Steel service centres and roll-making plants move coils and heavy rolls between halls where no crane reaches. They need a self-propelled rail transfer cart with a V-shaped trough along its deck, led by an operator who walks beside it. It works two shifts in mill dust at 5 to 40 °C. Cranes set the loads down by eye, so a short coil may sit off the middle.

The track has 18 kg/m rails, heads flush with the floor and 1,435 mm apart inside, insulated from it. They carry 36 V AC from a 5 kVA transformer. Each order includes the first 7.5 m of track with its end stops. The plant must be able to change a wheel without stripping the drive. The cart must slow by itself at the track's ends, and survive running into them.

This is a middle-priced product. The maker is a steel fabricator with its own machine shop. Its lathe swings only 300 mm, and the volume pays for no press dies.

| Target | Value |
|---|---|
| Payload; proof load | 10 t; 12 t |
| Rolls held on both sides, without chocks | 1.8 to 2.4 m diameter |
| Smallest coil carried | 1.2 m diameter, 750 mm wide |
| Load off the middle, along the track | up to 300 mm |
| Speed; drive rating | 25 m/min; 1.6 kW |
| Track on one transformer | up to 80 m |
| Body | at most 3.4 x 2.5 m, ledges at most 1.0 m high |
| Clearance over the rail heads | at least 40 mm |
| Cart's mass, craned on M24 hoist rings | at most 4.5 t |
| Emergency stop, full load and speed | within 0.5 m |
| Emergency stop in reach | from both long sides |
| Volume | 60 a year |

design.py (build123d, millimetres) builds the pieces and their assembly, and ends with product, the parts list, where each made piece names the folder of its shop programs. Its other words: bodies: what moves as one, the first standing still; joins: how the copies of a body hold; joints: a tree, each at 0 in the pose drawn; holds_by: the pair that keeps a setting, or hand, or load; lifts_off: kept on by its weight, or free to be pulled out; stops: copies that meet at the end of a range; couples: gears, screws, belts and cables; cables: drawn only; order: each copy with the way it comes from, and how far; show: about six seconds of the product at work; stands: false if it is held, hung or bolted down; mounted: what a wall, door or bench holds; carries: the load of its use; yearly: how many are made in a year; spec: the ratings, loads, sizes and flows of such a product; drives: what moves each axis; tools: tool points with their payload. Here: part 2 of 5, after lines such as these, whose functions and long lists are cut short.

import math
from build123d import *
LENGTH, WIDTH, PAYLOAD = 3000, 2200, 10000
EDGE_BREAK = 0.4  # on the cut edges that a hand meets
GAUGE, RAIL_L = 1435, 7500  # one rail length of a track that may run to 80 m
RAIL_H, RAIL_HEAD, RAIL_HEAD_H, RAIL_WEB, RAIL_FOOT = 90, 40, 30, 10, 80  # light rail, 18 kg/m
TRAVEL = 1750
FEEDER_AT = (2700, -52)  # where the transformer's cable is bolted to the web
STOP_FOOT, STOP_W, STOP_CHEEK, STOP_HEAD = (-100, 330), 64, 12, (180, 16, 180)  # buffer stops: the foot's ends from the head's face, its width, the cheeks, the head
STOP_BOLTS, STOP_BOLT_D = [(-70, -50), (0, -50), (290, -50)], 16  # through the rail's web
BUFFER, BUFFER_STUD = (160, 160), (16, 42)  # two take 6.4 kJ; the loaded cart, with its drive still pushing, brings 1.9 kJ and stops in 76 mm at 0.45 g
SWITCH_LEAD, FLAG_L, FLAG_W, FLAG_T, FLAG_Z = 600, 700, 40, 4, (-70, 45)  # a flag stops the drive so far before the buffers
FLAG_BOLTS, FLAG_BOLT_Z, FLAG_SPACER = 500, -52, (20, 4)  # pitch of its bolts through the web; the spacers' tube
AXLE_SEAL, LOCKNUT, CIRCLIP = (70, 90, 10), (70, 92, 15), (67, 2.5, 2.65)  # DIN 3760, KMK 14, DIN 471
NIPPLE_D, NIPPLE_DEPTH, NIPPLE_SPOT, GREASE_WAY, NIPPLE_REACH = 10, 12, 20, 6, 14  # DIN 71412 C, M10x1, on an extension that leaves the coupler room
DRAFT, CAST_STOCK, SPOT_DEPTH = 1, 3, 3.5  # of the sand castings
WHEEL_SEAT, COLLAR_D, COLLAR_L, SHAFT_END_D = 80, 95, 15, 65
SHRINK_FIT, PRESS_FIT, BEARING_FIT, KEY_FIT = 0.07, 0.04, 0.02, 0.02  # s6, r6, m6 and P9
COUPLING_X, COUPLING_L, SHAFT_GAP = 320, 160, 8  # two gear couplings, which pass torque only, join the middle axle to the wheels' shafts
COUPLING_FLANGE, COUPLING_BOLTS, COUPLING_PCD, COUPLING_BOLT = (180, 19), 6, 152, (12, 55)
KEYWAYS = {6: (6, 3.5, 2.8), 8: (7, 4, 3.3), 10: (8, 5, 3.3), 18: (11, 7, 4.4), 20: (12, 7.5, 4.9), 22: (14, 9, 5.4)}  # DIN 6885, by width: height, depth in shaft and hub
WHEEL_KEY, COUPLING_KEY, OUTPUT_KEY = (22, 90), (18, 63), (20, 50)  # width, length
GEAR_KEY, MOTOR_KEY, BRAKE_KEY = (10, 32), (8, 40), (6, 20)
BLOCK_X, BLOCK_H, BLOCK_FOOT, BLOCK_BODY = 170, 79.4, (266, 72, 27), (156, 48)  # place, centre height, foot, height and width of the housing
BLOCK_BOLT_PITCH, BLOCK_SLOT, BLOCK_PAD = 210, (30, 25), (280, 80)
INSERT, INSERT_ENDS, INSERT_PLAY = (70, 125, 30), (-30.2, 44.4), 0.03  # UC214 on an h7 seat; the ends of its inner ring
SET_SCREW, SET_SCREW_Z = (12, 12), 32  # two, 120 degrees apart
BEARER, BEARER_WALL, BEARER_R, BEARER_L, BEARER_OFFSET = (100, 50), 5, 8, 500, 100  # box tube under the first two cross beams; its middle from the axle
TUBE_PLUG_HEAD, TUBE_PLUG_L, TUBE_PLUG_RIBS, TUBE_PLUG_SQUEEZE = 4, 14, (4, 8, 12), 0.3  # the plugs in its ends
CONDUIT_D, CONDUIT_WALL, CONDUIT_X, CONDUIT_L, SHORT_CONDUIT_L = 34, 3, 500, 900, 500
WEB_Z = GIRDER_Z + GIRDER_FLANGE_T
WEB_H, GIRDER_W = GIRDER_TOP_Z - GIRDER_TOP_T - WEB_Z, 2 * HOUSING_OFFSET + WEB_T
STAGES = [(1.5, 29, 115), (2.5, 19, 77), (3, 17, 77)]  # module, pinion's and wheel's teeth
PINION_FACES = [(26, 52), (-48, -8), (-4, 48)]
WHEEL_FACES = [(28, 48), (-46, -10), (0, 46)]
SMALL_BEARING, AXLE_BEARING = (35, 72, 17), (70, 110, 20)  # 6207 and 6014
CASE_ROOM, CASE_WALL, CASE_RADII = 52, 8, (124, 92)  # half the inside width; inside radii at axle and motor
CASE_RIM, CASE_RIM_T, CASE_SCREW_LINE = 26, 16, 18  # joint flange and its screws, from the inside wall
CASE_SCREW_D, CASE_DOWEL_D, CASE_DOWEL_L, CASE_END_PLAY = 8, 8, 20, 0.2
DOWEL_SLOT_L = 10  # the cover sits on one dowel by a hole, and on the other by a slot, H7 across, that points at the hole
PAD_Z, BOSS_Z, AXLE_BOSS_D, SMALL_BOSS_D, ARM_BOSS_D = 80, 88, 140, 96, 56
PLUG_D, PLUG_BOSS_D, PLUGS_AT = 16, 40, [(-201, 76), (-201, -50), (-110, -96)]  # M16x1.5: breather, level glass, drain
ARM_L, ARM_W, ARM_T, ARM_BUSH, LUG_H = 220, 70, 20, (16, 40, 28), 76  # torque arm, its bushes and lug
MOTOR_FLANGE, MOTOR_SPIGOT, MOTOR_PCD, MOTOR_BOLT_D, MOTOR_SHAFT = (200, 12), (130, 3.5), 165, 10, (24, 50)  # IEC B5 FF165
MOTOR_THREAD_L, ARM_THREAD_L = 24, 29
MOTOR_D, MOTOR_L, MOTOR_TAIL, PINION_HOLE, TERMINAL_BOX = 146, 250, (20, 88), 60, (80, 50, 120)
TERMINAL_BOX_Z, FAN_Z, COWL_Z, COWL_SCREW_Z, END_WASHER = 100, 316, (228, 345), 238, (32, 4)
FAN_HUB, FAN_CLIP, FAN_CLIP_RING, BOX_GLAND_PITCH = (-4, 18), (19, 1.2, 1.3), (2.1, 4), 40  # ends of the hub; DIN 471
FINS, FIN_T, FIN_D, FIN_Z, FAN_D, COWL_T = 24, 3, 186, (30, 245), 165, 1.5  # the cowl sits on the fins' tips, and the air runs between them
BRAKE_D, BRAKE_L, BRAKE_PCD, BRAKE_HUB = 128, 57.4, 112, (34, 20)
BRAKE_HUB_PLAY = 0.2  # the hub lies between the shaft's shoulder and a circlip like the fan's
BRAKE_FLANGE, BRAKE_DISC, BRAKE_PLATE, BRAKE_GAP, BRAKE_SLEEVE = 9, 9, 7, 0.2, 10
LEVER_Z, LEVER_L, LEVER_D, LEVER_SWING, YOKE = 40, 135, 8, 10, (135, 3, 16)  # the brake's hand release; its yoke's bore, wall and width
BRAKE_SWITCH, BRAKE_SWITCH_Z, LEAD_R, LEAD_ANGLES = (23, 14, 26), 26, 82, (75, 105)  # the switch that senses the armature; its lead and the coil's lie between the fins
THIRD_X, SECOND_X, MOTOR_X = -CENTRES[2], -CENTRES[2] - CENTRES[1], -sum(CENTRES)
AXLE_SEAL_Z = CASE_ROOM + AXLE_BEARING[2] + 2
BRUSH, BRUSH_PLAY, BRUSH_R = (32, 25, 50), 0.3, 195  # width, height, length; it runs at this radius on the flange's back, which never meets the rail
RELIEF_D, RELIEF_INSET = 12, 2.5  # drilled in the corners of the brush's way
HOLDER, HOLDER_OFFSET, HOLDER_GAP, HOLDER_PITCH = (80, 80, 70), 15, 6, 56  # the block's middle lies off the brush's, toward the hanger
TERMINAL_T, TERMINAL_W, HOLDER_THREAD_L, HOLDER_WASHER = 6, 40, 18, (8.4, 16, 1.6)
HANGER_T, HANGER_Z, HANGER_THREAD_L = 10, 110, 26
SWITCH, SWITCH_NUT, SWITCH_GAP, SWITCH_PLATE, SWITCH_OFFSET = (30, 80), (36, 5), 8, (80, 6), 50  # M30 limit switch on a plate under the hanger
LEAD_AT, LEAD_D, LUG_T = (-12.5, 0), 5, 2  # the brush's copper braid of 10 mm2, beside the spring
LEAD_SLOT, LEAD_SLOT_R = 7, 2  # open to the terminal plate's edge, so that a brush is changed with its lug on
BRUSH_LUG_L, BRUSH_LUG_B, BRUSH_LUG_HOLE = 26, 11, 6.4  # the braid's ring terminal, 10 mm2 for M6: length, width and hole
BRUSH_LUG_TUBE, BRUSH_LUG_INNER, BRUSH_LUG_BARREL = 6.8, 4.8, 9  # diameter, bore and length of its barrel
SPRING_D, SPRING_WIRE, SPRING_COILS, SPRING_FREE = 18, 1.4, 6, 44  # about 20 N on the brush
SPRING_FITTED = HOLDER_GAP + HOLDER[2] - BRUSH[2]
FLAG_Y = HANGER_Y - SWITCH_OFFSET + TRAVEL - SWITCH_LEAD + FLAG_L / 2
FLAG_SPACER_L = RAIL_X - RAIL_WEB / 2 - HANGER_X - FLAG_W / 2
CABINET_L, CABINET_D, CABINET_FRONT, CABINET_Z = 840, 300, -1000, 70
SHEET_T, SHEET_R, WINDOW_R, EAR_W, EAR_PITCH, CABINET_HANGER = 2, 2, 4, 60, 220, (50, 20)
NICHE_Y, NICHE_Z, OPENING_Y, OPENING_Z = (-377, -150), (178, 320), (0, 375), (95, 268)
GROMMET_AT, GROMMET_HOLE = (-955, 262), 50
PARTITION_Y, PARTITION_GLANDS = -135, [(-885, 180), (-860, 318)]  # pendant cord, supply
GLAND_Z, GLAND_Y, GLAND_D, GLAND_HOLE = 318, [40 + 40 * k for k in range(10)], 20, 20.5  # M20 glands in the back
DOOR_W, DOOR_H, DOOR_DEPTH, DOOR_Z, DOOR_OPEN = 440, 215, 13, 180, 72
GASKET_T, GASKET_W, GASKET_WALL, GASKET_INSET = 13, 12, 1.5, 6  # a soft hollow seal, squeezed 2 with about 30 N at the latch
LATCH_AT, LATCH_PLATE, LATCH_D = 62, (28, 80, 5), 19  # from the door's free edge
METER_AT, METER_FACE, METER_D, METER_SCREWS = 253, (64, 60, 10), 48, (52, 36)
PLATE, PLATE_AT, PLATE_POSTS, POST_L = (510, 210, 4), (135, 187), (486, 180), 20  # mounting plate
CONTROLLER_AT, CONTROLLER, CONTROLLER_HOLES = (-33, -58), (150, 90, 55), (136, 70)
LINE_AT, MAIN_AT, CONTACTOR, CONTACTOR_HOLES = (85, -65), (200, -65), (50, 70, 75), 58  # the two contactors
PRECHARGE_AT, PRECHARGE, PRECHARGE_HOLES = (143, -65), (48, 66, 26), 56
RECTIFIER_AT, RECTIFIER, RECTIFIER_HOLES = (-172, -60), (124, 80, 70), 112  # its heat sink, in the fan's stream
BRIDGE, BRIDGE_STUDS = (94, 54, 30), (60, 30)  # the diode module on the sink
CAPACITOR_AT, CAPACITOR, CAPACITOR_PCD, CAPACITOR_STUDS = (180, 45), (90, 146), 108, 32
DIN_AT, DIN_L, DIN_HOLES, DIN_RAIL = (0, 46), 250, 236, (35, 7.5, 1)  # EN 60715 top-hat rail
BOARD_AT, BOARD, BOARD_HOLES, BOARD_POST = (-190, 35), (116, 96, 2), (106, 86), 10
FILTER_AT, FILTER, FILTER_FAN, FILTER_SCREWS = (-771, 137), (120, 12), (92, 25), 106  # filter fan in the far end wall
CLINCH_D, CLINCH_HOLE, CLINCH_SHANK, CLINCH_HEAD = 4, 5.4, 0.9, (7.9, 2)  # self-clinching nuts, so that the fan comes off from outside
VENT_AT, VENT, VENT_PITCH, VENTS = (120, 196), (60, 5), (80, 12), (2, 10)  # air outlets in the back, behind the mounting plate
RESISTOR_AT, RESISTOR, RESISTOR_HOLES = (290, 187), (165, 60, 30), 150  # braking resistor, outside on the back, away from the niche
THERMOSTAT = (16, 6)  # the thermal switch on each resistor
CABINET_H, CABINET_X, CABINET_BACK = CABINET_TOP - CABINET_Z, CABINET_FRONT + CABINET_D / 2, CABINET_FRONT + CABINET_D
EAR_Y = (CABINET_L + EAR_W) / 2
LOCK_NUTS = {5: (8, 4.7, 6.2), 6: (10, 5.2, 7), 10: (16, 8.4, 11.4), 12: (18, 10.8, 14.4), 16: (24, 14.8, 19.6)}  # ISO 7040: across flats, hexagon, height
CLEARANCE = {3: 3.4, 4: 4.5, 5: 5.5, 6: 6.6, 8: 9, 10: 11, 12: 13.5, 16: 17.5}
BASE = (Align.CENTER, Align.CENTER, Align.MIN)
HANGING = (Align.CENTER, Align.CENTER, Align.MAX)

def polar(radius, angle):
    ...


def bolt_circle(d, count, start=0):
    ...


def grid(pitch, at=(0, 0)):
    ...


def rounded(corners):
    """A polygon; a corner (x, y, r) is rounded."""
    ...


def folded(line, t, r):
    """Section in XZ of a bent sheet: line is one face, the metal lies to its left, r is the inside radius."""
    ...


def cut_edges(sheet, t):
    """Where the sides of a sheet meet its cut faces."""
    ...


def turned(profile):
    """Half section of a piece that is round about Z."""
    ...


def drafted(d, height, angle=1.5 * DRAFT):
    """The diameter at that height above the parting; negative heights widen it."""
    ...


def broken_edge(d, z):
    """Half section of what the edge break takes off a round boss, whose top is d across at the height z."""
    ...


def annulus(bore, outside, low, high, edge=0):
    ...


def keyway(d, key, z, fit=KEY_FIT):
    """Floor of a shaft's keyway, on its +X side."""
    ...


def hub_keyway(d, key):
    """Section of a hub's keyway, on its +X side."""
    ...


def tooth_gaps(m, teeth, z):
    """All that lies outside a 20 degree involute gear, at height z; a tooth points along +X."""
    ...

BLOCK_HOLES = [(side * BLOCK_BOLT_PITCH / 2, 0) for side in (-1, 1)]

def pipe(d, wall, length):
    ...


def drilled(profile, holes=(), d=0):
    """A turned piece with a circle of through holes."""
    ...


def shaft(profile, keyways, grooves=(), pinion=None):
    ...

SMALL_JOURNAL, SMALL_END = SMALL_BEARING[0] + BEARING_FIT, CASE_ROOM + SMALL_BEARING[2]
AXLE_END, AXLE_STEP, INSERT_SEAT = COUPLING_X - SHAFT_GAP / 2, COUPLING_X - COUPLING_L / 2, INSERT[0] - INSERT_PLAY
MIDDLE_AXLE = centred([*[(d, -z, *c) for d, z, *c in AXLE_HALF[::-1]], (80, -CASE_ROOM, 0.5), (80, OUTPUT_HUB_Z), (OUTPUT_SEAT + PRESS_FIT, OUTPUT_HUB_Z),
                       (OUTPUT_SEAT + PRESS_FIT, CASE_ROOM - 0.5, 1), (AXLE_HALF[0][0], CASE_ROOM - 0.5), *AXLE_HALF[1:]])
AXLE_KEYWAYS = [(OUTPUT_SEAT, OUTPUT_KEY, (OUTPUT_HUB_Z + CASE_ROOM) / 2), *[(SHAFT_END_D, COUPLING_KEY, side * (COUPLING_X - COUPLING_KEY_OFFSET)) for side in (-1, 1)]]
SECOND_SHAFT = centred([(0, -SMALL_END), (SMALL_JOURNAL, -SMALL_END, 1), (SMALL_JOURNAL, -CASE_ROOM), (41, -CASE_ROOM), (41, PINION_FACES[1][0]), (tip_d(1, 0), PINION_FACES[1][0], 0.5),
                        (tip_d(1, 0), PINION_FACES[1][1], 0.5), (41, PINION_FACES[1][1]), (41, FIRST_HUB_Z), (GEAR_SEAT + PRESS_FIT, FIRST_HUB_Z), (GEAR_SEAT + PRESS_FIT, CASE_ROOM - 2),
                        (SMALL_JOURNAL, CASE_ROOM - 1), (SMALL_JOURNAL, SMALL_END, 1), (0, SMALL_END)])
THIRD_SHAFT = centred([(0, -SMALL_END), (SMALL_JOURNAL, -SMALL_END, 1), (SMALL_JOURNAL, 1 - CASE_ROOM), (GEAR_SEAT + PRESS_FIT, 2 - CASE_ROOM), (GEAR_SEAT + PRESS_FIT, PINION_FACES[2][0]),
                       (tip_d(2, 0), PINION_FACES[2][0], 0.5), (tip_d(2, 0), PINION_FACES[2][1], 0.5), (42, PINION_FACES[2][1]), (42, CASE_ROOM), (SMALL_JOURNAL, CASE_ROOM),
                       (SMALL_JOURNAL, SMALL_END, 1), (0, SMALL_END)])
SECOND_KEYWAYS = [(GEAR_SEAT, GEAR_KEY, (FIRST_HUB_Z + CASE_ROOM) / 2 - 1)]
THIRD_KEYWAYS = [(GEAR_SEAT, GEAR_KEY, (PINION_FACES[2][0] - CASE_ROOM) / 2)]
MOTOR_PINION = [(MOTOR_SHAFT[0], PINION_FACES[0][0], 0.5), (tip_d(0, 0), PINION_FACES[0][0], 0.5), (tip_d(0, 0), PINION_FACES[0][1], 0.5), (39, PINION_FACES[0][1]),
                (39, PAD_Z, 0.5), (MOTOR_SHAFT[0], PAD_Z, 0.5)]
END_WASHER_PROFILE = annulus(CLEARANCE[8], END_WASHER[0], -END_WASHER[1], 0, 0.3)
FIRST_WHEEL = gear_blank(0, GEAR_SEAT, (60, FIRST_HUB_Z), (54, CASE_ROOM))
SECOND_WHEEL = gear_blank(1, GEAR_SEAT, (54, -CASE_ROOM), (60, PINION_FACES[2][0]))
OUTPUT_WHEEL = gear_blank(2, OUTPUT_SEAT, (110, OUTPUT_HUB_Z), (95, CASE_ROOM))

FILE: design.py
def gear(profile, key, m, teeth, faces):
    with BuildPart() as piece:
        revolve(turned(profile), Axis.Z)
        extrude(hub_keyway(profile[0][0], key), PAD_Z, both=True, mode=Mode.SUBTRACT)
        extrude(tooth_gaps(m, teeth, faces[0]), faces[1] - faces[0], mode=Mode.SUBTRACT)
    return piece.part


def make_motor_pinion():
    return gear(MOTOR_PINION, MOTOR_KEY, *STAGES[0][:2], PINION_FACES[0])


def make_first_wheel():
    return gear(FIRST_WHEEL, GEAR_KEY, *STAGES[0][::2], WHEEL_FACES[0])


def make_second_wheel():
    return gear(SECOND_WHEEL, GEAR_KEY, *STAGES[1][::2], WHEEL_FACES[1])


def make_output_wheel():
    return gear(OUTPUT_WHEEL, OUTPUT_KEY, *STAGES[2][::2], WHEEL_FACES[2])


def make_second_shaft():
    return shaft(SECOND_SHAFT, SECOND_KEYWAYS, pinion=1)


def make_third_shaft():
    return shaft(THIRD_SHAFT, THIRD_KEYWAYS, pinion=2)


def make_middle_axle():
    return shaft(MIDDLE_AXLE, AXLE_KEYWAYS)


def make_end_washer():
    return drilled(END_WASHER_PROFILE)


CASE_TANGENT = 90 + math.degrees(math.asin((CASE_RADII[0] - CASE_RADII[1]) / -MOTOR_X))


def case_point(end, angle, out):
    """A point round the axle (end 0) or the motor (end 1), so far outside the case's inner wall."""
    x, y = polar(CASE_RADII[end] + out, angle)
    return x + end * MOTOR_X, y


def case_flank(share, side, out):
    a, b = (case_point(end, side * CASE_TANGENT, out) for end in (0, 1))
    return a[0] + share * (b[0] - a[0]), a[1] + share * (b[1] - a[1])


def case_outline(out, z):
    with BuildSketch(Plane.XY.offset(z), mode=Mode.PRIVATE) as sketch:
        with BuildLine():
            for end in (0, 1):
                ThreePointArc(*[case_point(end, a, out) for a in (-CASE_TANGENT, 180 * end, CASE_TANGENT)])
            for side in (-1, 1):
                Line(case_flank(0, side, out), case_flank(1, side, out))
        make_face()
    return sketch.sketch


CASE_SCREWS = [p for side in (-1, 1) for p in (case_point(0, side * 25, CASE_SCREW_LINE), case_point(0, side * 70, CASE_SCREW_LINE), case_point(1, side * 152, CASE_SCREW_LINE),
                                               *[case_flank(share, side, CASE_SCREW_LINE) for share in (0.2, 0.6, 1)])]
CASE_DOWELS = [case_flank(share, side, CASE_SCREW_LINE - 2) for share in (0.4,) for side in (-1, 1)]
CASE_DOWEL_DEPTH = CASE_DOWEL_L / 2 + 1
CASE_BORES = [((0, 0), AXLE_BEARING[1], CASE_ROOM + AXLE_BEARING[2] + CASE_END_PLAY), ((0, 0), AXLE_SEAL[1], AXLE_SEAL_Z + AXLE_SEAL[2]), ((0, 0), AXLE_SEAL[0] + 4, BOSS_Z),
              *[((x, 0), d, z) for x in (THIRD_X, SECOND_X) for d, z in ((SMALL_BEARING[1], SMALL_END + CASE_END_PLAY), (SMALL_BEARING[1] - 12, SMALL_END + 2))]]
MOTOR_HOLES = [(MOTOR_X + x, y) for x, y in bolt_circle(MOTOR_PCD, 4, 45)]
COVER_PLUGS = [(x, -y) for x, y in PLUGS_AT]  # the cover lies turned over about x
PLUG_Z = CASE_ROOM + CASE_WALL + 8


def case_casting(bosses, stock=0):
    """A half case, open toward -Z, with round bosses (place, diameter, height) on its back."""
    back = CASE_ROOM + CASE_WALL
    with BuildPart() as case:
        extrude(case_outline(CASE_WALL + 1.5, 0), back, taper=DRAFT)
        fillet(case.edges().group_by(Axis.Z)[-1], 6)
        extrude(case_outline(CASE_RIM, -stock), CASE_RIM_T + stock, taper=DRAFT)
        fillet(case.faces().filter_by(Plane.XY).group_by(Axis.Z)[1][0].inner_wires()[0].edges(), 2)
        for at, d, height in bosses:
            with BuildSketch(Plane.XY.offset(CASE_ROOM)):
                with Locations(at):
                    Circle(d / 2)
            extrude(amount=height - CASE_ROOM + stock, taper=2 * DRAFT)
        back_face = case.faces().filter_by(Plane.XY).filter_by(lambda face: abs(face.center().Z - back) < 0.01).sort_by(SortBy.AREA)[-1]
        fillet([wire.edge() for wire in back_face.inner_wires() if len(wire.edges()) == 1], 3)
        extrude(case_outline(0, -stock), CASE_ROOM + stock, taper=1.5 * DRAFT, mode=Mode.SUBTRACT)
        fillet(case.faces().filter_by(Plane.XY).filter_by(lambda face: abs(face.center().Z - CASE_ROOM) < 0.01).sort_by(SortBy.AREA)[-1].outer_wire().edges(), 3)
    return case.part


SHAFT_BOSSES = [((0, 0), AXLE_BOSS_D, BOSS_Z), ((THIRD_X, 0), SMALL_BOSS_D, PAD_Z), ((SECOND_X, 0), SMALL_BOSS_D, PAD_Z)]
CASE_BOSSES = [*SHAFT_BOSSES, ((MOTOR_X, 0), MOTOR_FLANGE[0], PAD_Z)]
COVER_BOSSES = [*SHAFT_BOSSES, ((MOTOR_X, 0), ARM_BOSS_D, BOSS_Z), *[(at, PLUG_BOSS_D, PLUG_Z) for at in COVER_PLUGS]]


def faced(bosses):
    """Middle and diameter of the milled tops of the highest bosses."""
    return [((*at, z), drafted(d, z - CASE_ROOM, 2 * DRAFT)) for at, d, z in bosses if z == BOSS_Z]


def case_half(bosses, screw_hole, dowels):
    with BuildPart() as case:
        add(case_casting(bosses))
        for top, d in faced(bosses):
            revolve(Pos(top) * broken_edge(d, 0), Axis(top, (0, 0, 1)), mode=Mode.SUBTRACT)
        for at, d, z in CASE_BORES:
            with Locations(at):
                Cylinder(d / 2, z, align=BASE, mode=Mode.SUBTRACT)
        for holes, d, depth in ((CASE_SCREWS, screw_hole, CASE_RIM_T), (dowels, CASE_DOWEL_D, CASE_DOWEL_DEPTH)):
            with Locations(*holes):
                Cylinder(d / 2, depth, align=BASE, mode=Mode.SUBTRACT)
    return case.part


def make_gear_case():
    with BuildPart() as case:
        add(case_half(CASE_BOSSES, CASE_SCREW_D, CASE_DOWELS))
        with Locations(*[(x, y, CASE_RIM_T) for x, y in CASE_SCREWS]):  # where the taps come through
            Cone(CASE_SCREW_D / 2, CASE_SCREW_D / 2 + EDGE_BREAK, EDGE_BREAK, align=HANGING, mode=Mode.SUBTRACT)
        with Locations((MOTOR_X, 0, PAD_Z)):
            CounterBoreHole(PINION_HOLE / 2, MOTOR_SPIGOT[0] / 2, MOTOR_SPIGOT[1] + 1)
        with Locations(*[(x, y, PAD_Z) for x, y in MOTOR_HOLES]):
            Cylinder(MOTOR_BOLT_D / 2, MOTOR_THREAD_L, align=HANGING, mode=Mode.SUBTRACT)
    return case.part


def make_gear_cover():
    with BuildPart() as cover:
        add(case_half(COVER_BOSSES, CLEARANCE[CASE_SCREW_D], CASE_DOWELS[:1]))
        with BuildSketch():
            with Locations(CASE_DOWELS[1]):
                SlotOverall(DOWEL_SLOT_L, CASE_DOWEL_D, rotation=90)
        extrude(amount=CASE_DOWEL_DEPTH, mode=Mode.SUBTRACT)
        with Locations((MOTOR_X, 0, BOSS_Z)):
            Cylinder(ARM_BUSH[0] / 2, ARM_THREAD_L, align=HANGING, mode=Mode.SUBTRACT)
        with Locations(*COVER_PLUGS):
            Hole(PLUG_D / 2)
    return cover.part


def make_torque_arm():
    with BuildPart() as arm:
        with BuildSketch():
            SlotCenterToCenter(ARM_L, ARM_W)
        extrude(amount=ARM_T)
        with GridLocations(ARM_L, 0, 2, 1):
            Hole(ARM_BUSH[1] / 2)
    return arm.part


# ================================================================ collector: z toward the wheel, from the holder's back
BRUSH_WAY = (BRUSH[0] + BRUSH_PLAY, BRUSH[1] + BRUSH_PLAY)
RELIEFS = grid([side - 2 * RELIEF_INSET for side in BRUSH_WAY])


def make_brush_holder():
    with BuildPart() as holder:
        with Locations((HOLDER_OFFSET, 0)):
            Box(*HOLDER, align=BASE)
        Box(*BRUSH_WAY, HOLDER[2], align=BASE, mode=Mode.SUBTRACT)
        with Locations(*RELIEFS):
            Hole(RELIEF_D / 2)
        with GridLocations(0, HOLDER_PITCH, 1, 2):
            Cylinder(5 / 2, HOLDER_THREAD_L, align=BASE, mode=Mode.SUBTRACT)
            with Locations(Location((HOLDER_OFFSET + HOLDER[0] / 2, 0, HOLDER[2] / 2), (0, 90, 0))):
                Cylinder(8 / 2, HANGER_THREAD_L, align=HANGING, mode=Mode.SUBTRACT)
    return holder.part


def make_terminal_plate():
    with BuildPart() as plate:
        with BuildSketch() as outline:
            RectangleRounded(TERMINAL_W, HOLDER[1], 5)
            SlotCenterPoint((-TERMINAL_W / 2, LEAD_AT[1]), LEAD_AT, LEAD_SLOT, mode=Mode.SUBTRACT)
            fillet(outline.vertices().group_by(Axis.X)[0].sort_by(Axis.Y)[1:-1], LEAD_SLOT_R)
        extrude(amount=TERMINAL_T)
        Hole(6 / 2)
        with GridLocations(0, HOLDER_PITCH, 1, 2):
            Hole(CLEARANCE[5] / 2)
    return plate.part


def make_brush_spring():
    return drilled(annulus(SPRING_D - 2 * SPRING_WIRE, SPRING_D, 0, SPRING_FITTED))


# ================================================================ cabinet: the origin is the middle of its underside
CABINET_LINE = [(-CABINET_D / 2, CABINET_H), (-CABINET_D / 2, 0), (CABINET_D / 2, 0)]
END_LINE = [(0, 0), (0, CABINET_H - SHEET_T), (EAR_W, CABINET_H - SHEET_T)]
POSTS = grid(PLATE_POSTS, PLATE_AT)
METER_HOLES = [(DOOR_W / 2 - METER_AT + side * METER_SCREWS[0] / 2, -METER_SCREWS[1] / 2) for side in (-1, 1)]
DOOR_HOLES = [((DOOR_W / 2 - LATCH_AT, 0), LATCH_D + 0.4), ((DOOR_W / 2 - METER_AT, 0), METER_D + 1), *[(hole, CLEARANCE[3]) for hole in METER_HOLES]]
DOOR_CORNER = SHEET_T + SHEET_R + 1
UNIT_SCREWS = [*grid(CONTROLLER_HOLES, CONTROLLER_AT), *grid((RECTIFIER_HOLES, 0), RECTIFIER_AT)[:2], *grid(polar(CAPACITOR_PCD, 45), CAPACITOR_AT)[::2],
               *[screw for pitch, unit in ((CONTACTOR_HOLES, LINE_AT), (PRECHARGE_HOLES, PRECHARGE_AT), (CONTACTOR_HOLES, MAIN_AT)) for screw in grid((0, pitch), unit)[1:3]]]
RAIL_SCREWS, RESISTOR_SCREWS = grid((DIN_HOLES, 0), DIN_AT)[:2], grid((RESISTOR_HOLES, 0), RESISTOR_AT)[:2]
PLATE_THREADS = [(UNIT_SCREWS + RAIL_SCREWS, 4), (grid(BOARD_HOLES, BOARD_AT), 3)]
FILTER_HOLES, FILTER_WINDOW = grid((FILTER_SCREWS, FILTER_SCREWS)), FILTER_FAN[0] + 1


def make_cabinet_body():
    with BuildPart() as body:
        extrude(folded(CABINET_LINE, SHEET_T, SHEET_R), CABINET_L / 2 - SHEET_T, both=True)
        with BuildSketch(Plane.YZ.offset(-CABINET_D / 2)):
            for (y0, y1), (z0, z1) in ((NICHE_Y, NICHE_Z), (OPENING_Y, OPENING_Z)):
                with Locations(((y0 + y1) / 2, (z0 + z1) / 2 - CABINET_Z)):
                    RectangleRounded(y1 - y0, z1 - z0, WINDOW_R)
        extrude(amount=SHEET_T, mode=Mode.SUBTRACT)
        chamfer(cut_edges(body, SHEET_T), EDGE_BREAK)
    return body.part


def make_cabinet_back():
    with BuildPart() as wall:
        with Locations((0, SHEET_T)):
            Box(CABINET_L - 2 * SHEET_T, CABINET_H - SHEET_T, SHEET_T, align=(Align.CENTER, Align.MIN, Align.MIN))
        for places, d in (([(y, GLAND_Z) for y in GLAND_Y], GLAND_HOLE), (POSTS, CLEARANCE[6]), (RESISTOR_SCREWS, CLEARANCE[5])):
            with Locations(*[(y, z - CABINET_Z) for y, z in places]):
                Hole(d / 2)
        with BuildSketch():
            with Locations((VENT_AT[0], VENT_AT[1] - CABINET_Z)):
                with GridLocations(*VENT_PITCH, *VENTS):
                    SlotOverall(*VENT)
        extrude(amount=SHEET_T, mode=Mode.SUBTRACT)
        chamfer(wall.edges(Select.LAST).group_by(Axis.Z)[-1], EDGE_BREAK)
    return wall.part


def cabinet_end(openings):
    """An end wall with its ear toward +X; Y runs across the cabinet. The openings are drawn with their x upward."""
    with BuildPart() as wall:
        extrude(folded(END_LINE, SHEET_T, SHEET_R), CABINET_D / 2, both=True)
        chamfer(cut_edges(wall, SHEET_T), EDGE_BREAK)
        with Locations((EAR_W / 2, 0, CABINET_H)):
            with GridLocations(0, EAR_PITCH, 1, 2):
                Hole(CLEARANCE[10] / 2)
        extrude(Plane(origin=(0, 0, 0), x_dir=(0, 0, 1), z_dir=(-1, 0, 0)) * openings, SHEET_T, mode=Mode.SUBTRACT)
    return wall.part


def grommet_opening():
    with BuildSketch(mode=Mode.PRIVATE) as sketch:
        with Locations((GROMMET_AT[1] - CABINET_Z, GROMMET_AT[0] - CABINET_X)):
            Circle(GROMMET_HOLE / 2)
    return sketch.sketch


def filter_openings():
    with BuildSketch(mode=Mode.PRIVATE) as sketch:
        with Locations((FILTER_AT[1] - CABINET_Z, CABINET_X - FILTER_AT[0])):
            RectangleRounded(FILTER_WINDOW, FILTER_WINDOW, WINDOW_R)
            with Locations(*FILTER_HOLES):
                Circle(CLINCH_HOLE / 2)
    return sketch.sketch


def make_niche_end():
    return cabinet_end(grommet_opening())


def make_cabinet_end():
    return cabinet_end(filter_openings())


def make_partition():
    with BuildPart() as wall:
        with BuildSketch() as outline:
            Rectangle(CABINET_D - 2 * SHEET_T, CABINET_H - SHEET_T, align=(Align.CENTER, Align.MIN))
            chamfer(outline.vertices().group_by(Axis.Y)[0], 2 * SHEET_R)
        extrude(amount=SHEET_T)
        with Locations(*[(x - CABINET_X, z - CABINET_Z - SHEET_T) for x, z in PARTITION_GLANDS]):
            Hole(GLAND_HOLE / 2)
    return wall.part


def make_cabinet_lid():
    with BuildPart() as lid:
        with BuildSketch():
            RectangleRounded(CABINET_D, CABINET_L + 2 * EAR_W, 3)
        extrude(amount=SHEET_T)
        with Locations(*grid((EAR_PITCH, 2 * EAR_Y))):
            Hole(CLEARANCE[10] / 2)
    return lid.part


def door_line(span):
    return [(-span / 2, DOOR_DEPTH), (-span / 2, 0), (span / 2, 0), (span / 2, DOOR_DEPTH)]


def make_door():
    """A pan with its outer face on z = 0; the hinges are at -X."""
    with BuildPart() as door:
        for span, across, turn in ((DOOR_W, DOOR_H, 0), (DOOR_H, DOOR_W, 90)):
            extrude(Rot(0, 0, turn) * folded(door_line(span), SHEET_T, SHEET_R), across / 2 - DOOR_CORNER, both=True)
        chamfer(cut_edges(door, SHEET_T).group_by(Axis.Z)[-1], EDGE_BREAK)
        for place, d in DOOR_HOLES:
            with Locations(place):
                Hole(d / 2)
    return door.part


def make_mounting_plate():
    with BuildPart() as plate:
        with BuildSketch():
            RectangleRounded(*PLATE[:2], 5)
        extrude(amount=PLATE[2])
        for places, d in ((grid(PLATE_POSTS), CLEARANCE[6]), *PLATE_THREADS):
            with Locations(*places):
                Hole(d / 2)
    return plate.part


def make_relay_board():
    with BuildPart() as board:
        Box(*BOARD, align=BASE)
        with Locations(*grid(BOARD_HOLES)):
            Hole(3.2 / 2)
    return board.part


# ================================================================ track
STOP_Y, BUFFER_Z = LENGTH / 2 + TRAVEL + BUFFER[1], WEB_Z + WEB_H / 2  # the buffers meet the end plate where it closes the box girders
FLAG_LINE = [(0, FLAG_Z[0]), (0, FLAG_Z[1]), (-FLAG_W, FLAG_Z[1])]
FLAG_HOLES = [(side * FLAG_BOLTS / 2, FLAG_BOLT_Z) for side in (-1, 1)]


def rail_section():
    half = [(RAIL_FOOT / 2, -RAIL_H), (RAIL_FOOT / 2, 7 - RAIL_H), (RAIL_WEB / 2, 16 - RAIL_H, 5), (RAIL_WEB / 2, -RAIL_HEAD_H, 5), (RAIL_HEAD / 2, 4 - RAIL_HEAD_H), (RAIL_HEAD / 2, 0, 7)]
    return Plane.XZ * rounded(half + [(-x, *rest) for x, *rest in half[::-1]])


def make_rail():
    """Both rails are drilled alike, for stops and a flag at either end."""
    with BuildPart() as rail:
        extrude(rail_section(), RAIL_L / 2, both=True)
        with Locations(Location((0, *FEEDER_AT), (0, 90, 0))):
            Hole(CLEARANCE[6] / 2)
        for middle, holes, d in ((STOP_Y, STOP_BOLTS, STOP_BOLT_D), (FLAG_Y, FLAG_HOLES, 10)):
            with Locations(*[Location((0, end * (middle + y), z), (0, 90, 0)) for y, z in holes for end in (-1, 1)]):
                Hole(CLEARANCE[d] / 2)
    return rail.part

def make_wheel_stop():
    """Its foot is slid over the rail's head and bolted through the web. The buffer stands on its head, at y = 0, and is fastened between its two cheeks."""
    (front, rear), top = STOP_FOOT, BUFFER_Z + STOP_HEAD[2] / 2
    cheek = rounded([(front, 15), (rear, 15), (rear, 60), (STOP_HEAD[1] + 30, top), (0, top), (0, top - STOP_HEAD[2])])
    with BuildPart() as stop:
        for side in (-1, 1):
            extrude(Plane.YZ.offset(side * (STOP_W - STOP_CHEEK) / 2) * cheek, STOP_CHEEK / 2, both=True)
        with Locations((0, rear, 15)):
            Box(STOP_W, rear - front, 82, align=(Align.CENTER, Align.MAX, Align.MAX))
        with Locations((0, 0, BUFFER_Z)):
            Box(*STOP_HEAD, align=(Align.CENTER, Align.MIN, Align.CENTER))
        extrude(rail_section(), rear - front, both=True, mode=Mode.SUBTRACT)
        with Locations(*[Location((0, y, z), (0, 90, 0)) for y, z in STOP_BOLTS]):
            Hole(CLEARANCE[STOP_BOLT_D] / 2)
        with Locations(Location((0, 0, BUFFER_Z), (90, 0, 0))):
            Hole(CLEARANCE[BUFFER_STUD[0]] / 2)
    return stop.part


def make_buffer():
    (d, length), (stud, reach) = BUFFER, BUFFER_STUD
    return drilled([(0, -reach), (stud, -reach, 0.6), (stud, 0), (d, 0), (d, length, -15), (0, length)])


def make_limit_flag():
    with BuildPart() as flag:
        extrude(folded(FLAG_LINE, FLAG_T, FLAG_T), FLAG_L / 2, both=True)
        chamfer(cut_edges(flag, FLAG_T), EDGE_BREAK)
        with Locations(*[Location((0, y, z), (0, 90, 0)) for y, z in FLAG_HOLES]):
            Hole(CLEARANCE[10] / 2)
    return flag.part


def make_flag_spacer():
    return pipe(*FLAG_SPACER, FLAG_SPACER_L)


# ================================================================ bought: bearings, seals, keys and couplings
COUPLING_HOLES, GEAR_HUB_D, GEAR_TEETH_D = bolt_circle(COUPLING_PCD, COUPLING_BOLTS), 88, 104
SET_SCREWS = [Rot(0, 0, angle) * Location((INSERT_SEAT / 2 + SET_SCREW[1], 0, SET_SCREW_Z), (0, 90, 0)) for angle in (210, 330)]


def raceway(size, play=0):
    """The inner ring's outside: two shoulders with the track between them."""
    bore, outside, width = size
    shoulder, track = (bore + share * (outside - bore) + play for share in (0.3, 0.2))
    return [(shoulder, 0.2 * width), (track, 0.35 * width), (track, 0.65 * width), (shoulder, 0.8 * width)]


def inner_ring(size):
    track = raceway(size)
    return drilled([(size[0], 0, 1), (track[0][0], 0), *track, (track[0][0], size[2]), (size[0], size[2], 1)])


def outer_ring(size):
    bore, outside, width = size
    track, shoulder = raceway(size, 0.08), outside - 0.3 * (outside - bore)
    return drilled([(track[0][0], 1.5), (shoulder, 1.5), (shoulder, 0), (outside, 0, 1), (outside, width, 1), (shoulder, width), (shoulder, width - 1.5), (track[0][0], width - 1.5), *track[::-1]])


def shaft_seal(size):
    """DIN 3760 A: the air side on z = 0."""
    bore, outside, width = size
    return drilled([(bore + 4.4, 0), (outside, 0, 0.7), (outside, width, 0.7), (outside - 5, width), (outside - 5, 2.8), (bore + 6, 2.8), (bore + 7, 9.5), (bore + 4.6, 9.5), (bore, 7.2), (bore + 4, 2.8)])


def make_locknut():
    with BuildPart() as nut:
        revolve(turned([(LOCKNUT[0], 0), (LOCKNUT[1] - 7, 0), (LOCKNUT[1], 2), (LOCKNUT[1], LOCKNUT[2], 1), (LOCKNUT[0], LOCKNUT[2])]), Axis.Z)
        with PolarLocations(LOCKNUT[1] / 2, 4):
            Box(7, 8, LOCKNUT[2], align=BASE, mode=Mode.SUBTRACT)
    return nut.part


def circlip(size, width, lug):
    """DIN 471, sprung into its groove: the ring's mean width, and the size of a lug."""
    groove, t = size[:2]
    with BuildPart() as clip:
        with BuildSketch():
            with Locations((-0.22 * width, 0)):
                Circle(groove / 2 + width)
            with Locations((groove / 2 + 0.4 * lug, 0)):
                RectangleRounded(lug, 2.5 * lug, lug / 3)
                with GridLocations(0, 1.4 * lug, 1, 2):
                    Circle(lug / 6, mode=Mode.SUBTRACT)
                Rectangle(2 * lug, lug / 2, mode=Mode.SUBTRACT)
            Circle(groove / 2, mode=Mode.SUBTRACT)
        extrude(amount=-t)
    return clip.part


def parallel_key(key):
    """DIN 6885 A, standing on x = 0 along Z."""
    with BuildPart() as piece:
        extrude(keyway(2 * KEYWAYS[key[0]][1], key, 0, fit=0), KEYWAYS[key[0]][0])
    return piece.part


def make_coupling_hub():
    """z counts from the joint of the sleeves."""
    low, high = -COUPLING_L / 2, -SHAFT_GAP / 2
    section = [(SHAFT_END_D, low, 0.5), (GEAR_HUB_D, low, 1), (GEAR_HUB_D, -52), (GEAR_TEETH_D, -52, 2), (GEAR_TEETH_D, -34, 2), (GEAR_HUB_D, -34), (GEAR_HUB_D, high, 1), (SHAFT_END_D, high, 0.5)]
    with BuildPart() as hub:
        revolve(turned(section), Axis.Z)
        extrude(hub_keyway(SHAFT_END_D, COUPLING_KEY), COUPLING_L, both=True, mode=Mode.SUBTRACT)
    return hub.part


def make_coupling_sleeve():
    """The sleeves have no spigot, so with their bolts out a wheelset drops alone, and the drive stays in its pillow blocks."""
    d, t = COUPLING_FLANGE
    section = [(GEAR_TEETH_D, 0, 1), (GEAR_TEETH_D, -60), (GEAR_HUB_D + 1, -60), (GEAR_HUB_D + 1, -68), (120, -68, 2), (120, -t, -3), (d, -t, 1), (d, 0, 1)]
    return drilled(section, COUPLING_HOLES, COUPLING_BOLT[0] + 0.05)


def make_pillow_block():
    """It hangs by its foot, which lies toward +Y."""
    (length, width, t), hub = BLOCK_FOOT, BLOCK_BODY[0] - BLOCK_H
    with BuildPart() as block:
        with BuildSketch(Plane.XZ.offset(-BLOCK_H)):
            RectangleRounded(length, width, 20)
            with Locations(*BLOCK_HOLES):
                SlotOverall(*BLOCK_SLOT, mode=Mode.SUBTRACT)
        extrude(amount=t)
        with BuildSketch():
            Circle(hub)
            Rectangle(2 * hub, BLOCK_H, align=(Align.CENTER, Align.MIN))
        extrude(amount=BLOCK_BODY[1] / 2, both=True)
        with Locations(Rot(0, 0, 40) * Rot(90, 0, 0)):
            Cylinder(3.5, hub + 12, align=BASE)  # grease nipple
        Hole(INSERT[1] / 2 - 2)
        add(Pos(0, 0, -INSERT[2] / 2) * outer_ring(INSERT))
    return block.part


def make_pillow_block_ring():
    (low, high), track = INSERT_ENDS, [(d, z - INSERT[2] / 2) for d, z in raceway(INSERT)]
    with BuildPart() as ring:
        revolve(turned([(INSERT[0], low, 1), (track[0][0], low, 1), *track, (track[0][0], high, 1), (INSERT[0], high, 1)]), Axis.Z)
        with Locations(*SET_SCREWS):
            Cylinder(SET_SCREW[0] / 2, SET_SCREW[1] + 2, align=HANGING, mode=Mode.SUBTRACT)
    return ring.part


def make_set_screw():
    d, length = SET_SCREW
    with BuildPart() as screw:
        revolve(turned([(0, -length), (d, -length, 1.5), (d, 0, 0.8), (0, 0)]), Axis.Z)
        with BuildSketch():
            RegularPolygon(d / 4, 6, major_radius=False)
        extrude(amount=-0.4 * d, mode=Mode.SUBTRACT)
    return screw.part


def dowel(d, length):
    return drilled([(0, 0), (d, 0, d / 10), (d, length, d / 10), (0, length)])


def make_grease_nipple():
    """DIN 71412 C: its head points along +X."""
    head = Location((0, 0, 9), (0, 90, 0)) * turned([(0, 0), (6, 0), (6, 5.5), (4.9, 6.9), (4.9, 8.3), (6.5, 9.3), (6.5, 10.4), (3.2, 13), (0, 13)])
    with BuildPart() as nipple:
        add(Rot(0, 0, 30) * threaded_fitting(NIPPLE_D, 5.5, 11, 14))
        revolve(head, Axis((0, 0, 9), (1, 0, 0)))
        with Locations((0, 0, 9)):
            Cylinder(2.5 / 2, 15, align=HANGING, mode=Mode.SUBTRACT)
    return nipple.part


def make_nipple_extension():
    with BuildPart() as extension:
        add(post(NIPPLE_D, 13, NIPPLE_REACH, stud=8))
        Hole(4 / 2)
    return extension.part


def make_arm_bush():
    bore, outside, length = ARM_BUSH
    outside, proud = outside + SHRINK_FIT, (length - ARM_T) / 2
    return drilled([(bore + 0.2, 0), (bore + 10, 0), (bore + 10, proud), (outside, proud, 0.5), (outside, length - proud, 0.5), (bore + 10, length - proud), (bore + 10, length), (bore + 0.2, length)])


def threaded_fitting(d, thread, flats, head, nose=None):
    """A hexagon on z = 0 with its thread below and a turned nose above."""
    with BuildPart() as fitting:
        with BuildSketch():
            RegularPolygon(flats / 2, 6, major_radius=False)
        extrude(amount=head)
        Cylinder(d / 2, thread, align=HANGING)
        if nose:
            revolve(turned([(0, head), *nose, (0, nose[-1][1])]), Axis.Z)
    return fitting.part


# ================================================================ bought: motor and brake, z away from the flange's face
BRAKE_HOLES = bolt_circle(BRAKE_PCD, 3, 90)
COWL_ANGLES = (90, 210, 330)
MOTOR_KEYWAYS = [(MOTOR_SHAFT[0], MOTOR_KEY, -MOTOR_SHAFT[1] / 2), (MOTOR_TAIL[0], BRAKE_KEY, MOTOR_L + BRAKE_FLANGE + BRAKE_HUB[1] / 2),
                 (MOTOR_TAIL[0], BRAKE_KEY, FAN_Z + sum(FAN_HUB) / 2)]
FAN_CLIP_Z = FAN_Z + FAN_HUB[1]
BRAKE_CLIP_Z = MOTOR_L + BRAKE_FLANGE + BRAKE_HUB[1] + BRAKE_HUB_PLAY
BOX_GLANDS = [Location((-TERMINAL_BOX[0] / 2, (MOTOR_D + TERMINAL_BOX[1]) / 2, TERMINAL_BOX_Z + k * BOX_GLAND_PITCH), (0, -90, 0)) for k in (1, 0, -1)]
COWL_SCREWS = [Rot(0, 0, a) * Location((FIN_D / 2 + COWL_T, 0, COWL_SCREW_Z), (0, 90, 0)) for a in COWL_ANGLES]


def make_motor_stator():
    section = [(30, 0.5), (48, 0.5), (48, -MOTOR_SPIGOT[1]), (MOTOR_SPIGOT[0] - 0.04, -MOTOR_SPIGOT[1], 0.5), (MOTOR_SPIGOT[0] - 0.04, 0), (MOTOR_FLANGE[0], 0, 1), (MOTOR_FLANGE[0], MOTOR_FLANGE[1], 1),
               (MOTOR_D, MOTOR_FLANGE[1]), (MOTOR_D, MOTOR_L, 1), (25, MOTOR_L), (25, MOTOR_L - 20), (MOTOR_D - 20, MOTOR_L - 20), (MOTOR_D - 20, 170), (98, 170), (98, 40),
               (MOTOR_D - 20, 40), (MOTOR_D - 20, 20), (30, 20)]
    with BuildPart() as stator:
        revolve(turned(section), Axis.Z)
        with BuildSketch(Plane.XY.offset(FIN_Z[0])):
            with PolarLocations(MOTOR_D / 2 - 1, FINS, start_angle=180 / FINS):
                Rectangle(FIN_D, FIN_T, align=(Align.MIN, Align.CENTER))
            Circle(FIN_D / 2, mode=Mode.INTERSECT)
        extrude(amount=FIN_Z[1] - FIN_Z[0])
        with BuildSketch(Plane.XY.offset(COWL_Z[0])):  # lugs for the cowl's screws, between the fins
            with PolarLocations(MOTOR_D / 2 - 2, len(COWL_ANGLES), start_angle=COWL_ANGLES[0]):
                Rectangle(FIN_D, 12, align=(Align.MIN, Align.CENTER))
            Circle(FIN_D / 2, mode=Mode.INTERSECT)
        extrude(amount=FIN_Z[1] - COWL_Z[0])
        with Locations((0, MOTOR_D / 2 - 10, TERMINAL_BOX_Z)):
            Box(TERMINAL_BOX[0], TERMINAL_BOX[1] + 10, TERMINAL_BOX[2], align=(Align.CENTER, Align.MIN, Align.CENTER))
        with Locations(*bolt_circle(MOTOR_PCD, 4, 45)):
            Cylinder(CLEARANCE[MOTOR_BOLT_D] / 2, MOTOR_FLANGE[1], align=BASE, mode=Mode.SUBTRACT)
        with Locations(*[(x, y, MOTOR_L) for x, y in BRAKE_HOLES]):
            Cylinder(6 / 2, 16, align=HANGING, mode=Mode.SUBTRACT)
        with Locations(*COWL_SCREWS):
            Cylinder(4 / 2, 12, align=HANGING, mode=Mode.SUBTRACT)
        with Locations(*BOX_GLANDS):
            Cylinder(GLAND_D / 2, 12, align=HANGING, mode=Mode.SUBTRACT)
    return stator.part


def make_motor_rotor():
    end = MOTOR_L + MOTOR_TAIL[1]
    section = [(8, -MOTOR_SHAFT[1]), (MOTOR_SHAFT[0], -MOTOR_SHAFT[1], 1), (MOTOR_SHAFT[0], 0), (29.9, 0), (29.9, 20.2), (40, 20.2), (40, 26), (84, 26, 6), (84, 40), (96, 40), (96, 170), (84, 170),
               (84, 184, 6), (60, 184), (60, 220), (34, 220), (34, MOTOR_L - 20.2), (24.9, MOTOR_L - 20.2), (24.9, MOTOR_L + BRAKE_FLANGE), (MOTOR_TAIL[0], MOTOR_L + BRAKE_FLANGE),
               (MOTOR_TAIL[0], end, 1), (0, end), (0, 22 - MOTOR_SHAFT[1]), (8, 22 - MOTOR_SHAFT[1])]
    return shaft(section, MOTOR_KEYWAYS, [(FAN_CLIP[0], z, z + FAN_CLIP[2]) for z in (BRAKE_CLIP_Z, FAN_CLIP_Z)])


def make_motor_fan():
    with BuildPart() as fan:
        bore, (low, high) = MOTOR_TAIL[0] - SHRINK_FIT, FAN_HUB
        revolve(turned([(bore, low), (34, low), (34, 0), (FAN_D, 0), (FAN_D, 2), (34, 2), (34, high), (bore, high)]), Axis.Z)
        with PolarLocations(15, 9):
            Box(FAN_D / 2 - 16, 2, high, align=(Align.MIN, Align.CENTER, Align.MIN))
        extrude(hub_keyway(MOTOR_TAIL[0], BRAKE_KEY), high, both=True, mode=Mode.SUBTRACT)
    return fan.part


def make_fan_cowl():
    (low, high), outside = COWL_Z, FIN_D + 2 * COWL_T
    with BuildPart() as cowl:
        revolve(turned([(FIN_D, low), (outside, low), (outside, high, 8), (0, high), (0, high - COWL_T), (FIN_D, high - COWL_T, 7.2)]), Axis.Z)
        with BuildSketch(Plane.XY.offset(high)):  # air inlet
            for radius, count, length in ((55, 24, 34), (26, 12, 16)):
                with PolarLocations(radius, count):
                    SlotOverall(length, 7)
        extrude(amount=-COWL_T, mode=Mode.SUBTRACT)
        with Locations(*COWL_SCREWS):
            Cylinder(CLEARANCE[4] / 2, 6, mode=Mode.SUBTRACT)
        with Locations((0, -FIN_D / 2, low)):  # slot for the brake's lever
            Box(LEVER_D + 2, 10, MOTOR_L + LEVER_Z + 24 - low, align=BASE, mode=Mode.SUBTRACT)
    return cowl.part


def make_brake_body():
    coil = BRAKE_FLANGE + BRAKE_DISC + BRAKE_PLATE + BRAKE_GAP
    with BuildPart() as body:
        revolve(turned(annulus(BRAKE_HUB[0] + 1, BRAKE_D, 0, BRAKE_FLANGE)), Axis.Z)
        with Locations(*BRAKE_HOLES):
            Cylinder(BRAKE_SLEEVE / 2, coil, align=BASE)
        revolve(turned([(BRAKE_HUB[0] + 1, coil), (BRAKE_D, coil), (BRAKE_D, BRAKE_L, 1.3), (BRAKE_HUB[0] + 1, BRAKE_L)]), Axis.Z)
        with Locations(*BRAKE_HOLES):
            Hole(6.4 / 2)
        with Locations(*[Location((side * (BRAKE_D / 2 - 1), 0, LEVER_Z), (0, side * 90, 0)) for side in (-1, 1)]):  # pivots of the hand release
            Cylinder(LEVER_D / 2, 9, align=BASE)
    return body.part


def make_brake_lever():
    """The hand release, about its pivots on X. It hangs out of the cowl, and a hook in its eye pulls it from the cart's side.
    It has no catch: it works against the brake's own springs, which throw it back and close the brake as soon as it is let go."""
    bore, wall, width = YOKE
    with BuildPart() as lever:
        revolve(turned(annulus(bore, bore + 2 * wall, -width / 2, width / 2)), Axis.Z)
        with Locations((0, width / 2, 0)):
            Box(2 * bore, bore, width, align=(Align.CENTER, Align.MIN, Align.CENTER), mode=Mode.SUBTRACT)
        with Locations(Location((0, -bore / 2 - 1, 0), (90, 0, 0))):
            Cylinder(LEVER_D / 2, LEVER_L - bore / 2 - 9, align=BASE)
        with Locations(Location((0, -LEVER_L, 0), (0, 90, 0))):
            Cylinder(12, LEVER_D + 2)
            Hole(7)
        with Locations(Rot(0, 90, 0)):
            Hole(LEVER_D / 2 + 0.05)
    return lever.part


def make_brake_switch():
    """It is closed only while the armature presses the disc."""
    with BuildPart() as switch:
        with Locations((BRAKE_D / 2 - 1, 0, BRAKE_SWITCH_Z)):
            Box(*BRAKE_SWITCH, align=(Align.MIN, Align.CENTER, Align.MIN))
        Cylinder(BRAKE_D / 2, BRAKE_L, align=BASE, mode=Mode.SUBTRACT)
    return switch.part


def make_brake_plate():
    low = BRAKE_FLANGE + BRAKE_DISC
    return drilled(annulus(BRAKE_HUB[0] + 1, BRAKE_D - 1, low, low + BRAKE_PLATE), BRAKE_HOLES, BRAKE_SLEEVE + 0.4)


def make_brake_disc():
    disc, low = BRAKE_PCD - BRAKE_SLEEVE - 2, BRAKE_FLANGE
    with BuildPart() as rotor:
        revolve(turned([(MOTOR_TAIL[0], low), (disc, low), (disc, low + BRAKE_DISC), (BRAKE_HUB[0], low + BRAKE_DISC), (BRAKE_HUB[0], low + BRAKE_HUB[1]), (MOTOR_TAIL[0], low + BRAKE_HUB[1])]), Axis.Z)
        extrude(hub_keyway(MOTOR_TAIL[0], BRAKE_KEY), BRAKE_L, mode=Mode.SUBTRACT)
    return rotor.part


# ================================================================ bought: electrical parts
LUG_BARREL = (13, 28, 6.2)  # its ends from the screw, and its radius
BRUSH_LUG_END = BRUSH_LUG_L - BRUSH_LUG_B / 2


def make_carbon_brush():
    with BuildPart() as brush:
        Box(*BRUSH, align=BASE)
        chamfer(brush.edges().group_by(Axis.Z)[-1], 1)
        Cylinder(SPRING_D / 2 - SPRING_WIRE - 0.3, 4, align=HANGING)  # seat of the spring
    return brush.part


def make_cable_lug():
    with BuildPart() as lug:
        with BuildSketch():
            with Locations((0, 5)):
                SlotOverall(24, 13, rotation=90)
            Circle(6.4 / 2, mode=Mode.SUBTRACT)
        extrude(amount=LUG_T)
        with Locations(Location((0, LUG_BARREL[0], LUG_BARREL[2]), (-90, 0, 0))):
            Cylinder(LUG_BARREL[2], LUG_BARREL[1] - LUG_BARREL[0], align=BASE)
    return lug.part


def make_brush_lug():
    with BuildPart() as lug:
        with BuildSketch():
            Circle(BRUSH_LUG_B / 2)
            with Locations((BRUSH_LUG_B / 4, 0)):
                Rectangle(BRUSH_LUG_B / 2 + 0.2, BRUSH_LUG_B)
            Circle(BRUSH_LUG_HOLE / 2, mode=Mode.SUBTRACT)
        extrude(amount=LUG_T)
        with BuildSketch(Plane.YZ.offset(BRUSH_LUG_B / 2)):  # the flat palm opens into the tube
            with Locations((0, LUG_T / 2)):
                RectangleRounded(BRUSH_LUG_B, LUG_T, 0.2 * LUG_T)
        with BuildSketch(Plane.YZ.offset(BRUSH_LUG_END - BRUSH_LUG_BARREL)):
            with Locations((0, BRUSH_LUG_TUBE / 2)):
                RectangleRounded(BRUSH_LUG_TUBE, BRUSH_LUG_TUBE, BRUSH_LUG_TUBE / 2 - 0.02)  # as good as round
        loft()
        with BuildSketch(Plane.YZ.offset(BRUSH_LUG_END - BRUSH_LUG_BARREL)):
            with Locations((0, BRUSH_LUG_TUBE / 2)):
                Circle(BRUSH_LUG_TUBE / 2)
        extrude(amount=BRUSH_LUG_BARREL)
        with BuildSketch(Plane.YZ.offset(BRUSH_LUG_END)):
            with Locations((0, BRUSH_LUG_TUBE / 2)):
                Circle(BRUSH_LUG_INNER / 2)
        extrude(amount=-BRUSH_LUG_BARREL, mode=Mode.SUBTRACT)
        with Locations((BRUSH_LUG_END - BRUSH_LUG_BARREL + 1.3, 0, BRUSH_LUG_TUBE)):
            Cylinder(0.8, BRUSH_LUG_TUBE, mode=Mode.SUBTRACT)  # to see that the wire is home
    return lug.part


def make_gland_body():
    with BuildPart() as gland:
        add(threaded_fitting(GLAND_D, 9, 25, 6.5, [(21, 6.5), (21, 8), (24, 8), (24, 27, 4)]))
        with BuildSketch(Plane.XY.offset(8)):
            RegularPolygon(25 / 2, 6, major_radius=False)
        extrude(amount=9)
        Hole(13 / 2)
    return gland.part


def hexagon_nut(d, flats, height):
    with BuildPart() as nut:
        with BuildSketch():
            RegularPolygon(flats / 2, 6, major_radius=False)
            Circle(d / 2, mode=Mode.SUBTRACT)
        extrude(amount=height)
    return nut.part


def lock_nut(d):
    flats, hexagon, height = LOCK_NUTS[d]
    with BuildPart() as nut:
        add(hexagon_nut(d, flats, hexagon))
        revolve(turned([(d, hexagon), (0.94 * flats, hexagon), (0.94 * flats, height, 0.07 * flats), (d, height)]), Axis.Z)
    return nut.part


def make_clinch_nut():
    """Its head stands on z = 0, and its shank reaches into the sheet."""
    head_d, head_h = CLINCH_HEAD
    return drilled([(CLINCH_D, -CLINCH_SHANK), (CLINCH_HOLE, -CLINCH_SHANK), (CLINCH_HOLE, 0), (head_d, 0), (head_d, head_h), (CLINCH_D, head_h)])


def grommet(hole, panel, lip):
    bore = hole - 10
    return drilled([(bore, -4, 1.5), (lip, -4, 2), (lip, 0), (hole, 0), (hole, panel), (lip, panel), (lip, panel + 4, 2), (bore, panel + 4, 1.5)])


def make_conduit_bush():
    """Its three barbs are 0.6 larger than the pipe's bore."""
    bore = CONDUIT_D - 2 * CONDUIT_WALL
    barbs = [corner for z in (-12, -8, -4) for corner in ((bore - 1, z), (bore + 0.6, z + 2), (bore + 0.6, z + 3), (bore - 1, z + 3))]
    return drilled([(bore - 6, -12), *barbs, (bore - 1, 0), (CONDUIT_D - 1, 0), (CONDUIT_D - 1, 3, 1), (bore - 6, 3, 1.5)])


def make_bearer_plug():
    """Hollow, with three ribs that press on the box tube's walls."""
    with BuildPart() as stopper:
        with BuildSketch():
            RectangleRounded(*BEARER, BEARER_R)
        extrude(amount=TUBE_PLUG_HEAD)
        chamfer(stopper.faces().sort_by(Axis.Z)[-1].edges(), 2)
        for levels, inset, depth, mode in (([0], 2, TUBE_PLUG_L, Mode.ADD), (TUBE_PLUG_RIBS, -TUBE_PLUG_SQUEEZE, 1, Mode.ADD), ([0], 5, TUBE_PLUG_L, Mode.SUBTRACT)):
            with BuildSketch(*[Plane.XY.offset(-z) for z in levels]):
                RectangleRounded(*[size - 2 * (BEARER_WALL + inset) for size in BEARER], max(BEARER_R - BEARER_WALL - inset, 1))
            extrude(amount=-depth, mode=mode)
    return stopper.part


def on_base(size, holes, body):
    """A unit on a base plate with screw holes; body is the outline of what stands on it."""
    with BuildPart() as unit:
        Box(*size[:2], 4, align=BASE)
        with BuildSketch(Plane.XY.offset(4)):
            RectangleRounded(*body, 4)
        extrude(amount=size[2] - 4)
        with Locations(*holes):
            Hole(CLEARANCE[4] / 2)
    return unit.part


def make_speed_controller():
    with BuildPart() as unit:
        add(on_base(CONTROLLER, grid(CONTROLLER_HOLES), (CONTROLLER[0] - 30, CONTROLLER[1] - 4)))
        with Locations((0, -20, CONTROLLER[2])):
            with GridLocations(28, 0, 4, 1):
                Cylinder(6, 8, align=BASE)  # B+, B-, M1, M2
        with Locations((0, 28, CONTROLLER[2])):
            Box(60, 12, 8, align=BASE)  # keyed signal socket
        with Locations((-47, 28, CONTROLLER[2])):
            Box(16, 12, 8, align=BASE)  # socket of the braking resistor
    return unit.part


def make_contactor():
    with BuildPart() as unit:
        add(on_base(CONTACTOR, [(0, side * CONTACTOR_HOLES / 2) for side in (-1, 1)], (CONTACTOR[0] - 2, CONTACTOR[1] - 26)))
        with Locations((0, 0, CONTACTOR[2])):
            with GridLocations(0, 24, 1, 2):
                Cylinder(6, 8, align=BASE)
    return unit.part


def make_precharge_resistor():
    with BuildPart() as unit:
        add(on_base(PRECHARGE, [(0, side * PRECHARGE_HOLES / 2) for side in (-1, 1)], (PRECHARGE[0] - 2, PRECHARGE[1] - 22)))
        with Locations((0, -10, PRECHARGE[2])):
            Cylinder(THERMOSTAT[0] / 2, THERMOSTAT[1], align=BASE)
    return unit.part


def make_rectifier():
    """The bridge on a finned sink of 0.16 m2, whose air ways run along X."""
    with BuildPart() as unit:
        add(on_base(RECTIFIER, [(side * RECTIFIER_HOLES / 2, 0) for side in (-1, 1)], (RECTIFIER[0] - 24, RECTIFIER[1] - 2)))
        with Locations((0, 0, 5)):
            with GridLocations(0, 6, 1, 12):
                Box(RECTIFIER[0], 4.5, RECTIFIER[2] - 13, align=BASE, mode=Mode.SUBTRACT)
        with Locations((0, 0, RECTIFIER[2])):
            Box(*BRIDGE, align=BASE)
        with Locations(*[(x, y, RECTIFIER[2] + BRIDGE[2]) for x, y in grid(BRIDGE_STUDS)]):
            Cylinder(6, 8, align=BASE)
    return unit.part


def make_capacitor():
    with BuildPart() as unit:
        with BuildSketch():
            SlotOverall(CAPACITOR_PCD + 14, 14, rotation=45)
        extrude(amount=4)
        Cylinder(CAPACITOR[0] / 2, CAPACITOR[1], align=BASE)
        with Locations(*bolt_circle(CAPACITOR_PCD, 2, 45)):
            Hole(CLEARANCE[4] / 2)
        with Locations((0, 0, CAPACITOR[1])):
            with GridLocations(CAPACITOR_STUDS, 0, 2, 1):
                Cylinder(6, 6, align=BASE)
    return unit.part


def make_braking_resistor():
    length, width, height = RESISTOR
    with BuildPart() as unit:
        Box(length, width, 2, align=BASE)
        Box(length - 35, width, height, align=BASE)
        with Locations((0, 0, height)):
            Cylinder(THERMOSTAT[0] / 2, THERMOSTAT[1], align=BASE)
        with GridLocations(RESISTOR_HOLES, 0, 2, 1):
            Hole(CLEARANCE[5] / 2)
    return unit.part


def make_filter_fan():
    (side, t), (fan, depth) = FILTER, FILTER_FAN
    with BuildPart() as unit:
        with BuildSketch():
            RectangleRounded(side, side, 6)
        extrude(amount=t)
        with BuildSketch():
            RectangleRounded(fan, fan, WINDOW_R)
        extrude(amount=-depth)
        with Locations((0, 0, t - 3)):
            Cylinder(fan / 2 - 2, depth + t, align=HANGING, mode=Mode.SUBTRACT)
            Cylinder(18, depth + t - 3, align=HANGING)  # its motor
        with BuildSketch(Plane.XY.offset(t)):
            with GridLocations(0, 8, 1, 11):
                Rectangle(fan - 6, 5)
        extrude(amount=-3, mode=Mode.SUBTRACT)
        with Locations(*FILTER_HOLES):
            Hole(CLEARANCE[4] / 2)
    return unit.part


def make_limit_switch():
    """Its sensing face is on z = 0."""
    d, length = SWITCH
    return drilled([(0, 0), (d, 0, 1), (d, length - 10), (d - 4, length - 10), (d - 4, length, 1), (0, length)])


def make_door_gasket():
    with BuildPart() as gasket:
        for wall, mode in ((0, Mode.ADD), (GASKET_WALL, Mode.SUBTRACT)):
            outer, inner = 2 * (GASKET_INSET + wall), 2 * (GASKET_INSET + GASKET_W - wall)
            with BuildSketch(Plane.XY.offset(wall)):
                RectangleRounded(DOOR_W - outer, DOOR_H - outer, GASKET_W + 4 - wall)
                RectangleRounded(DOOR_W - inner, DOOR_H - inner, 4 + wall, mode=Mode.SUBTRACT)
            extrude(amount=GASKET_T - 2 * wall, mode=mode)
    return gasket.part


def din_section():
    width, height, t = DIN_RAIL
    half = [(13.5, 0), (13.5, height - t), (width / 2, height - t), (width / 2, height), (13.5 - t, height), (13.5 - t, t)]
    return Plane.YZ * rounded(half + [(-y, z) for y, z in half[::-1]])


def make_din_rail():
    with BuildPart() as rail:
        extrude(din_section(), DIN_L / 2, both=True)
        with GridLocations(DIN_HOLES, 0, 2, 1):
            Hole(CLEARANCE[4] / 2)
    return rail.part
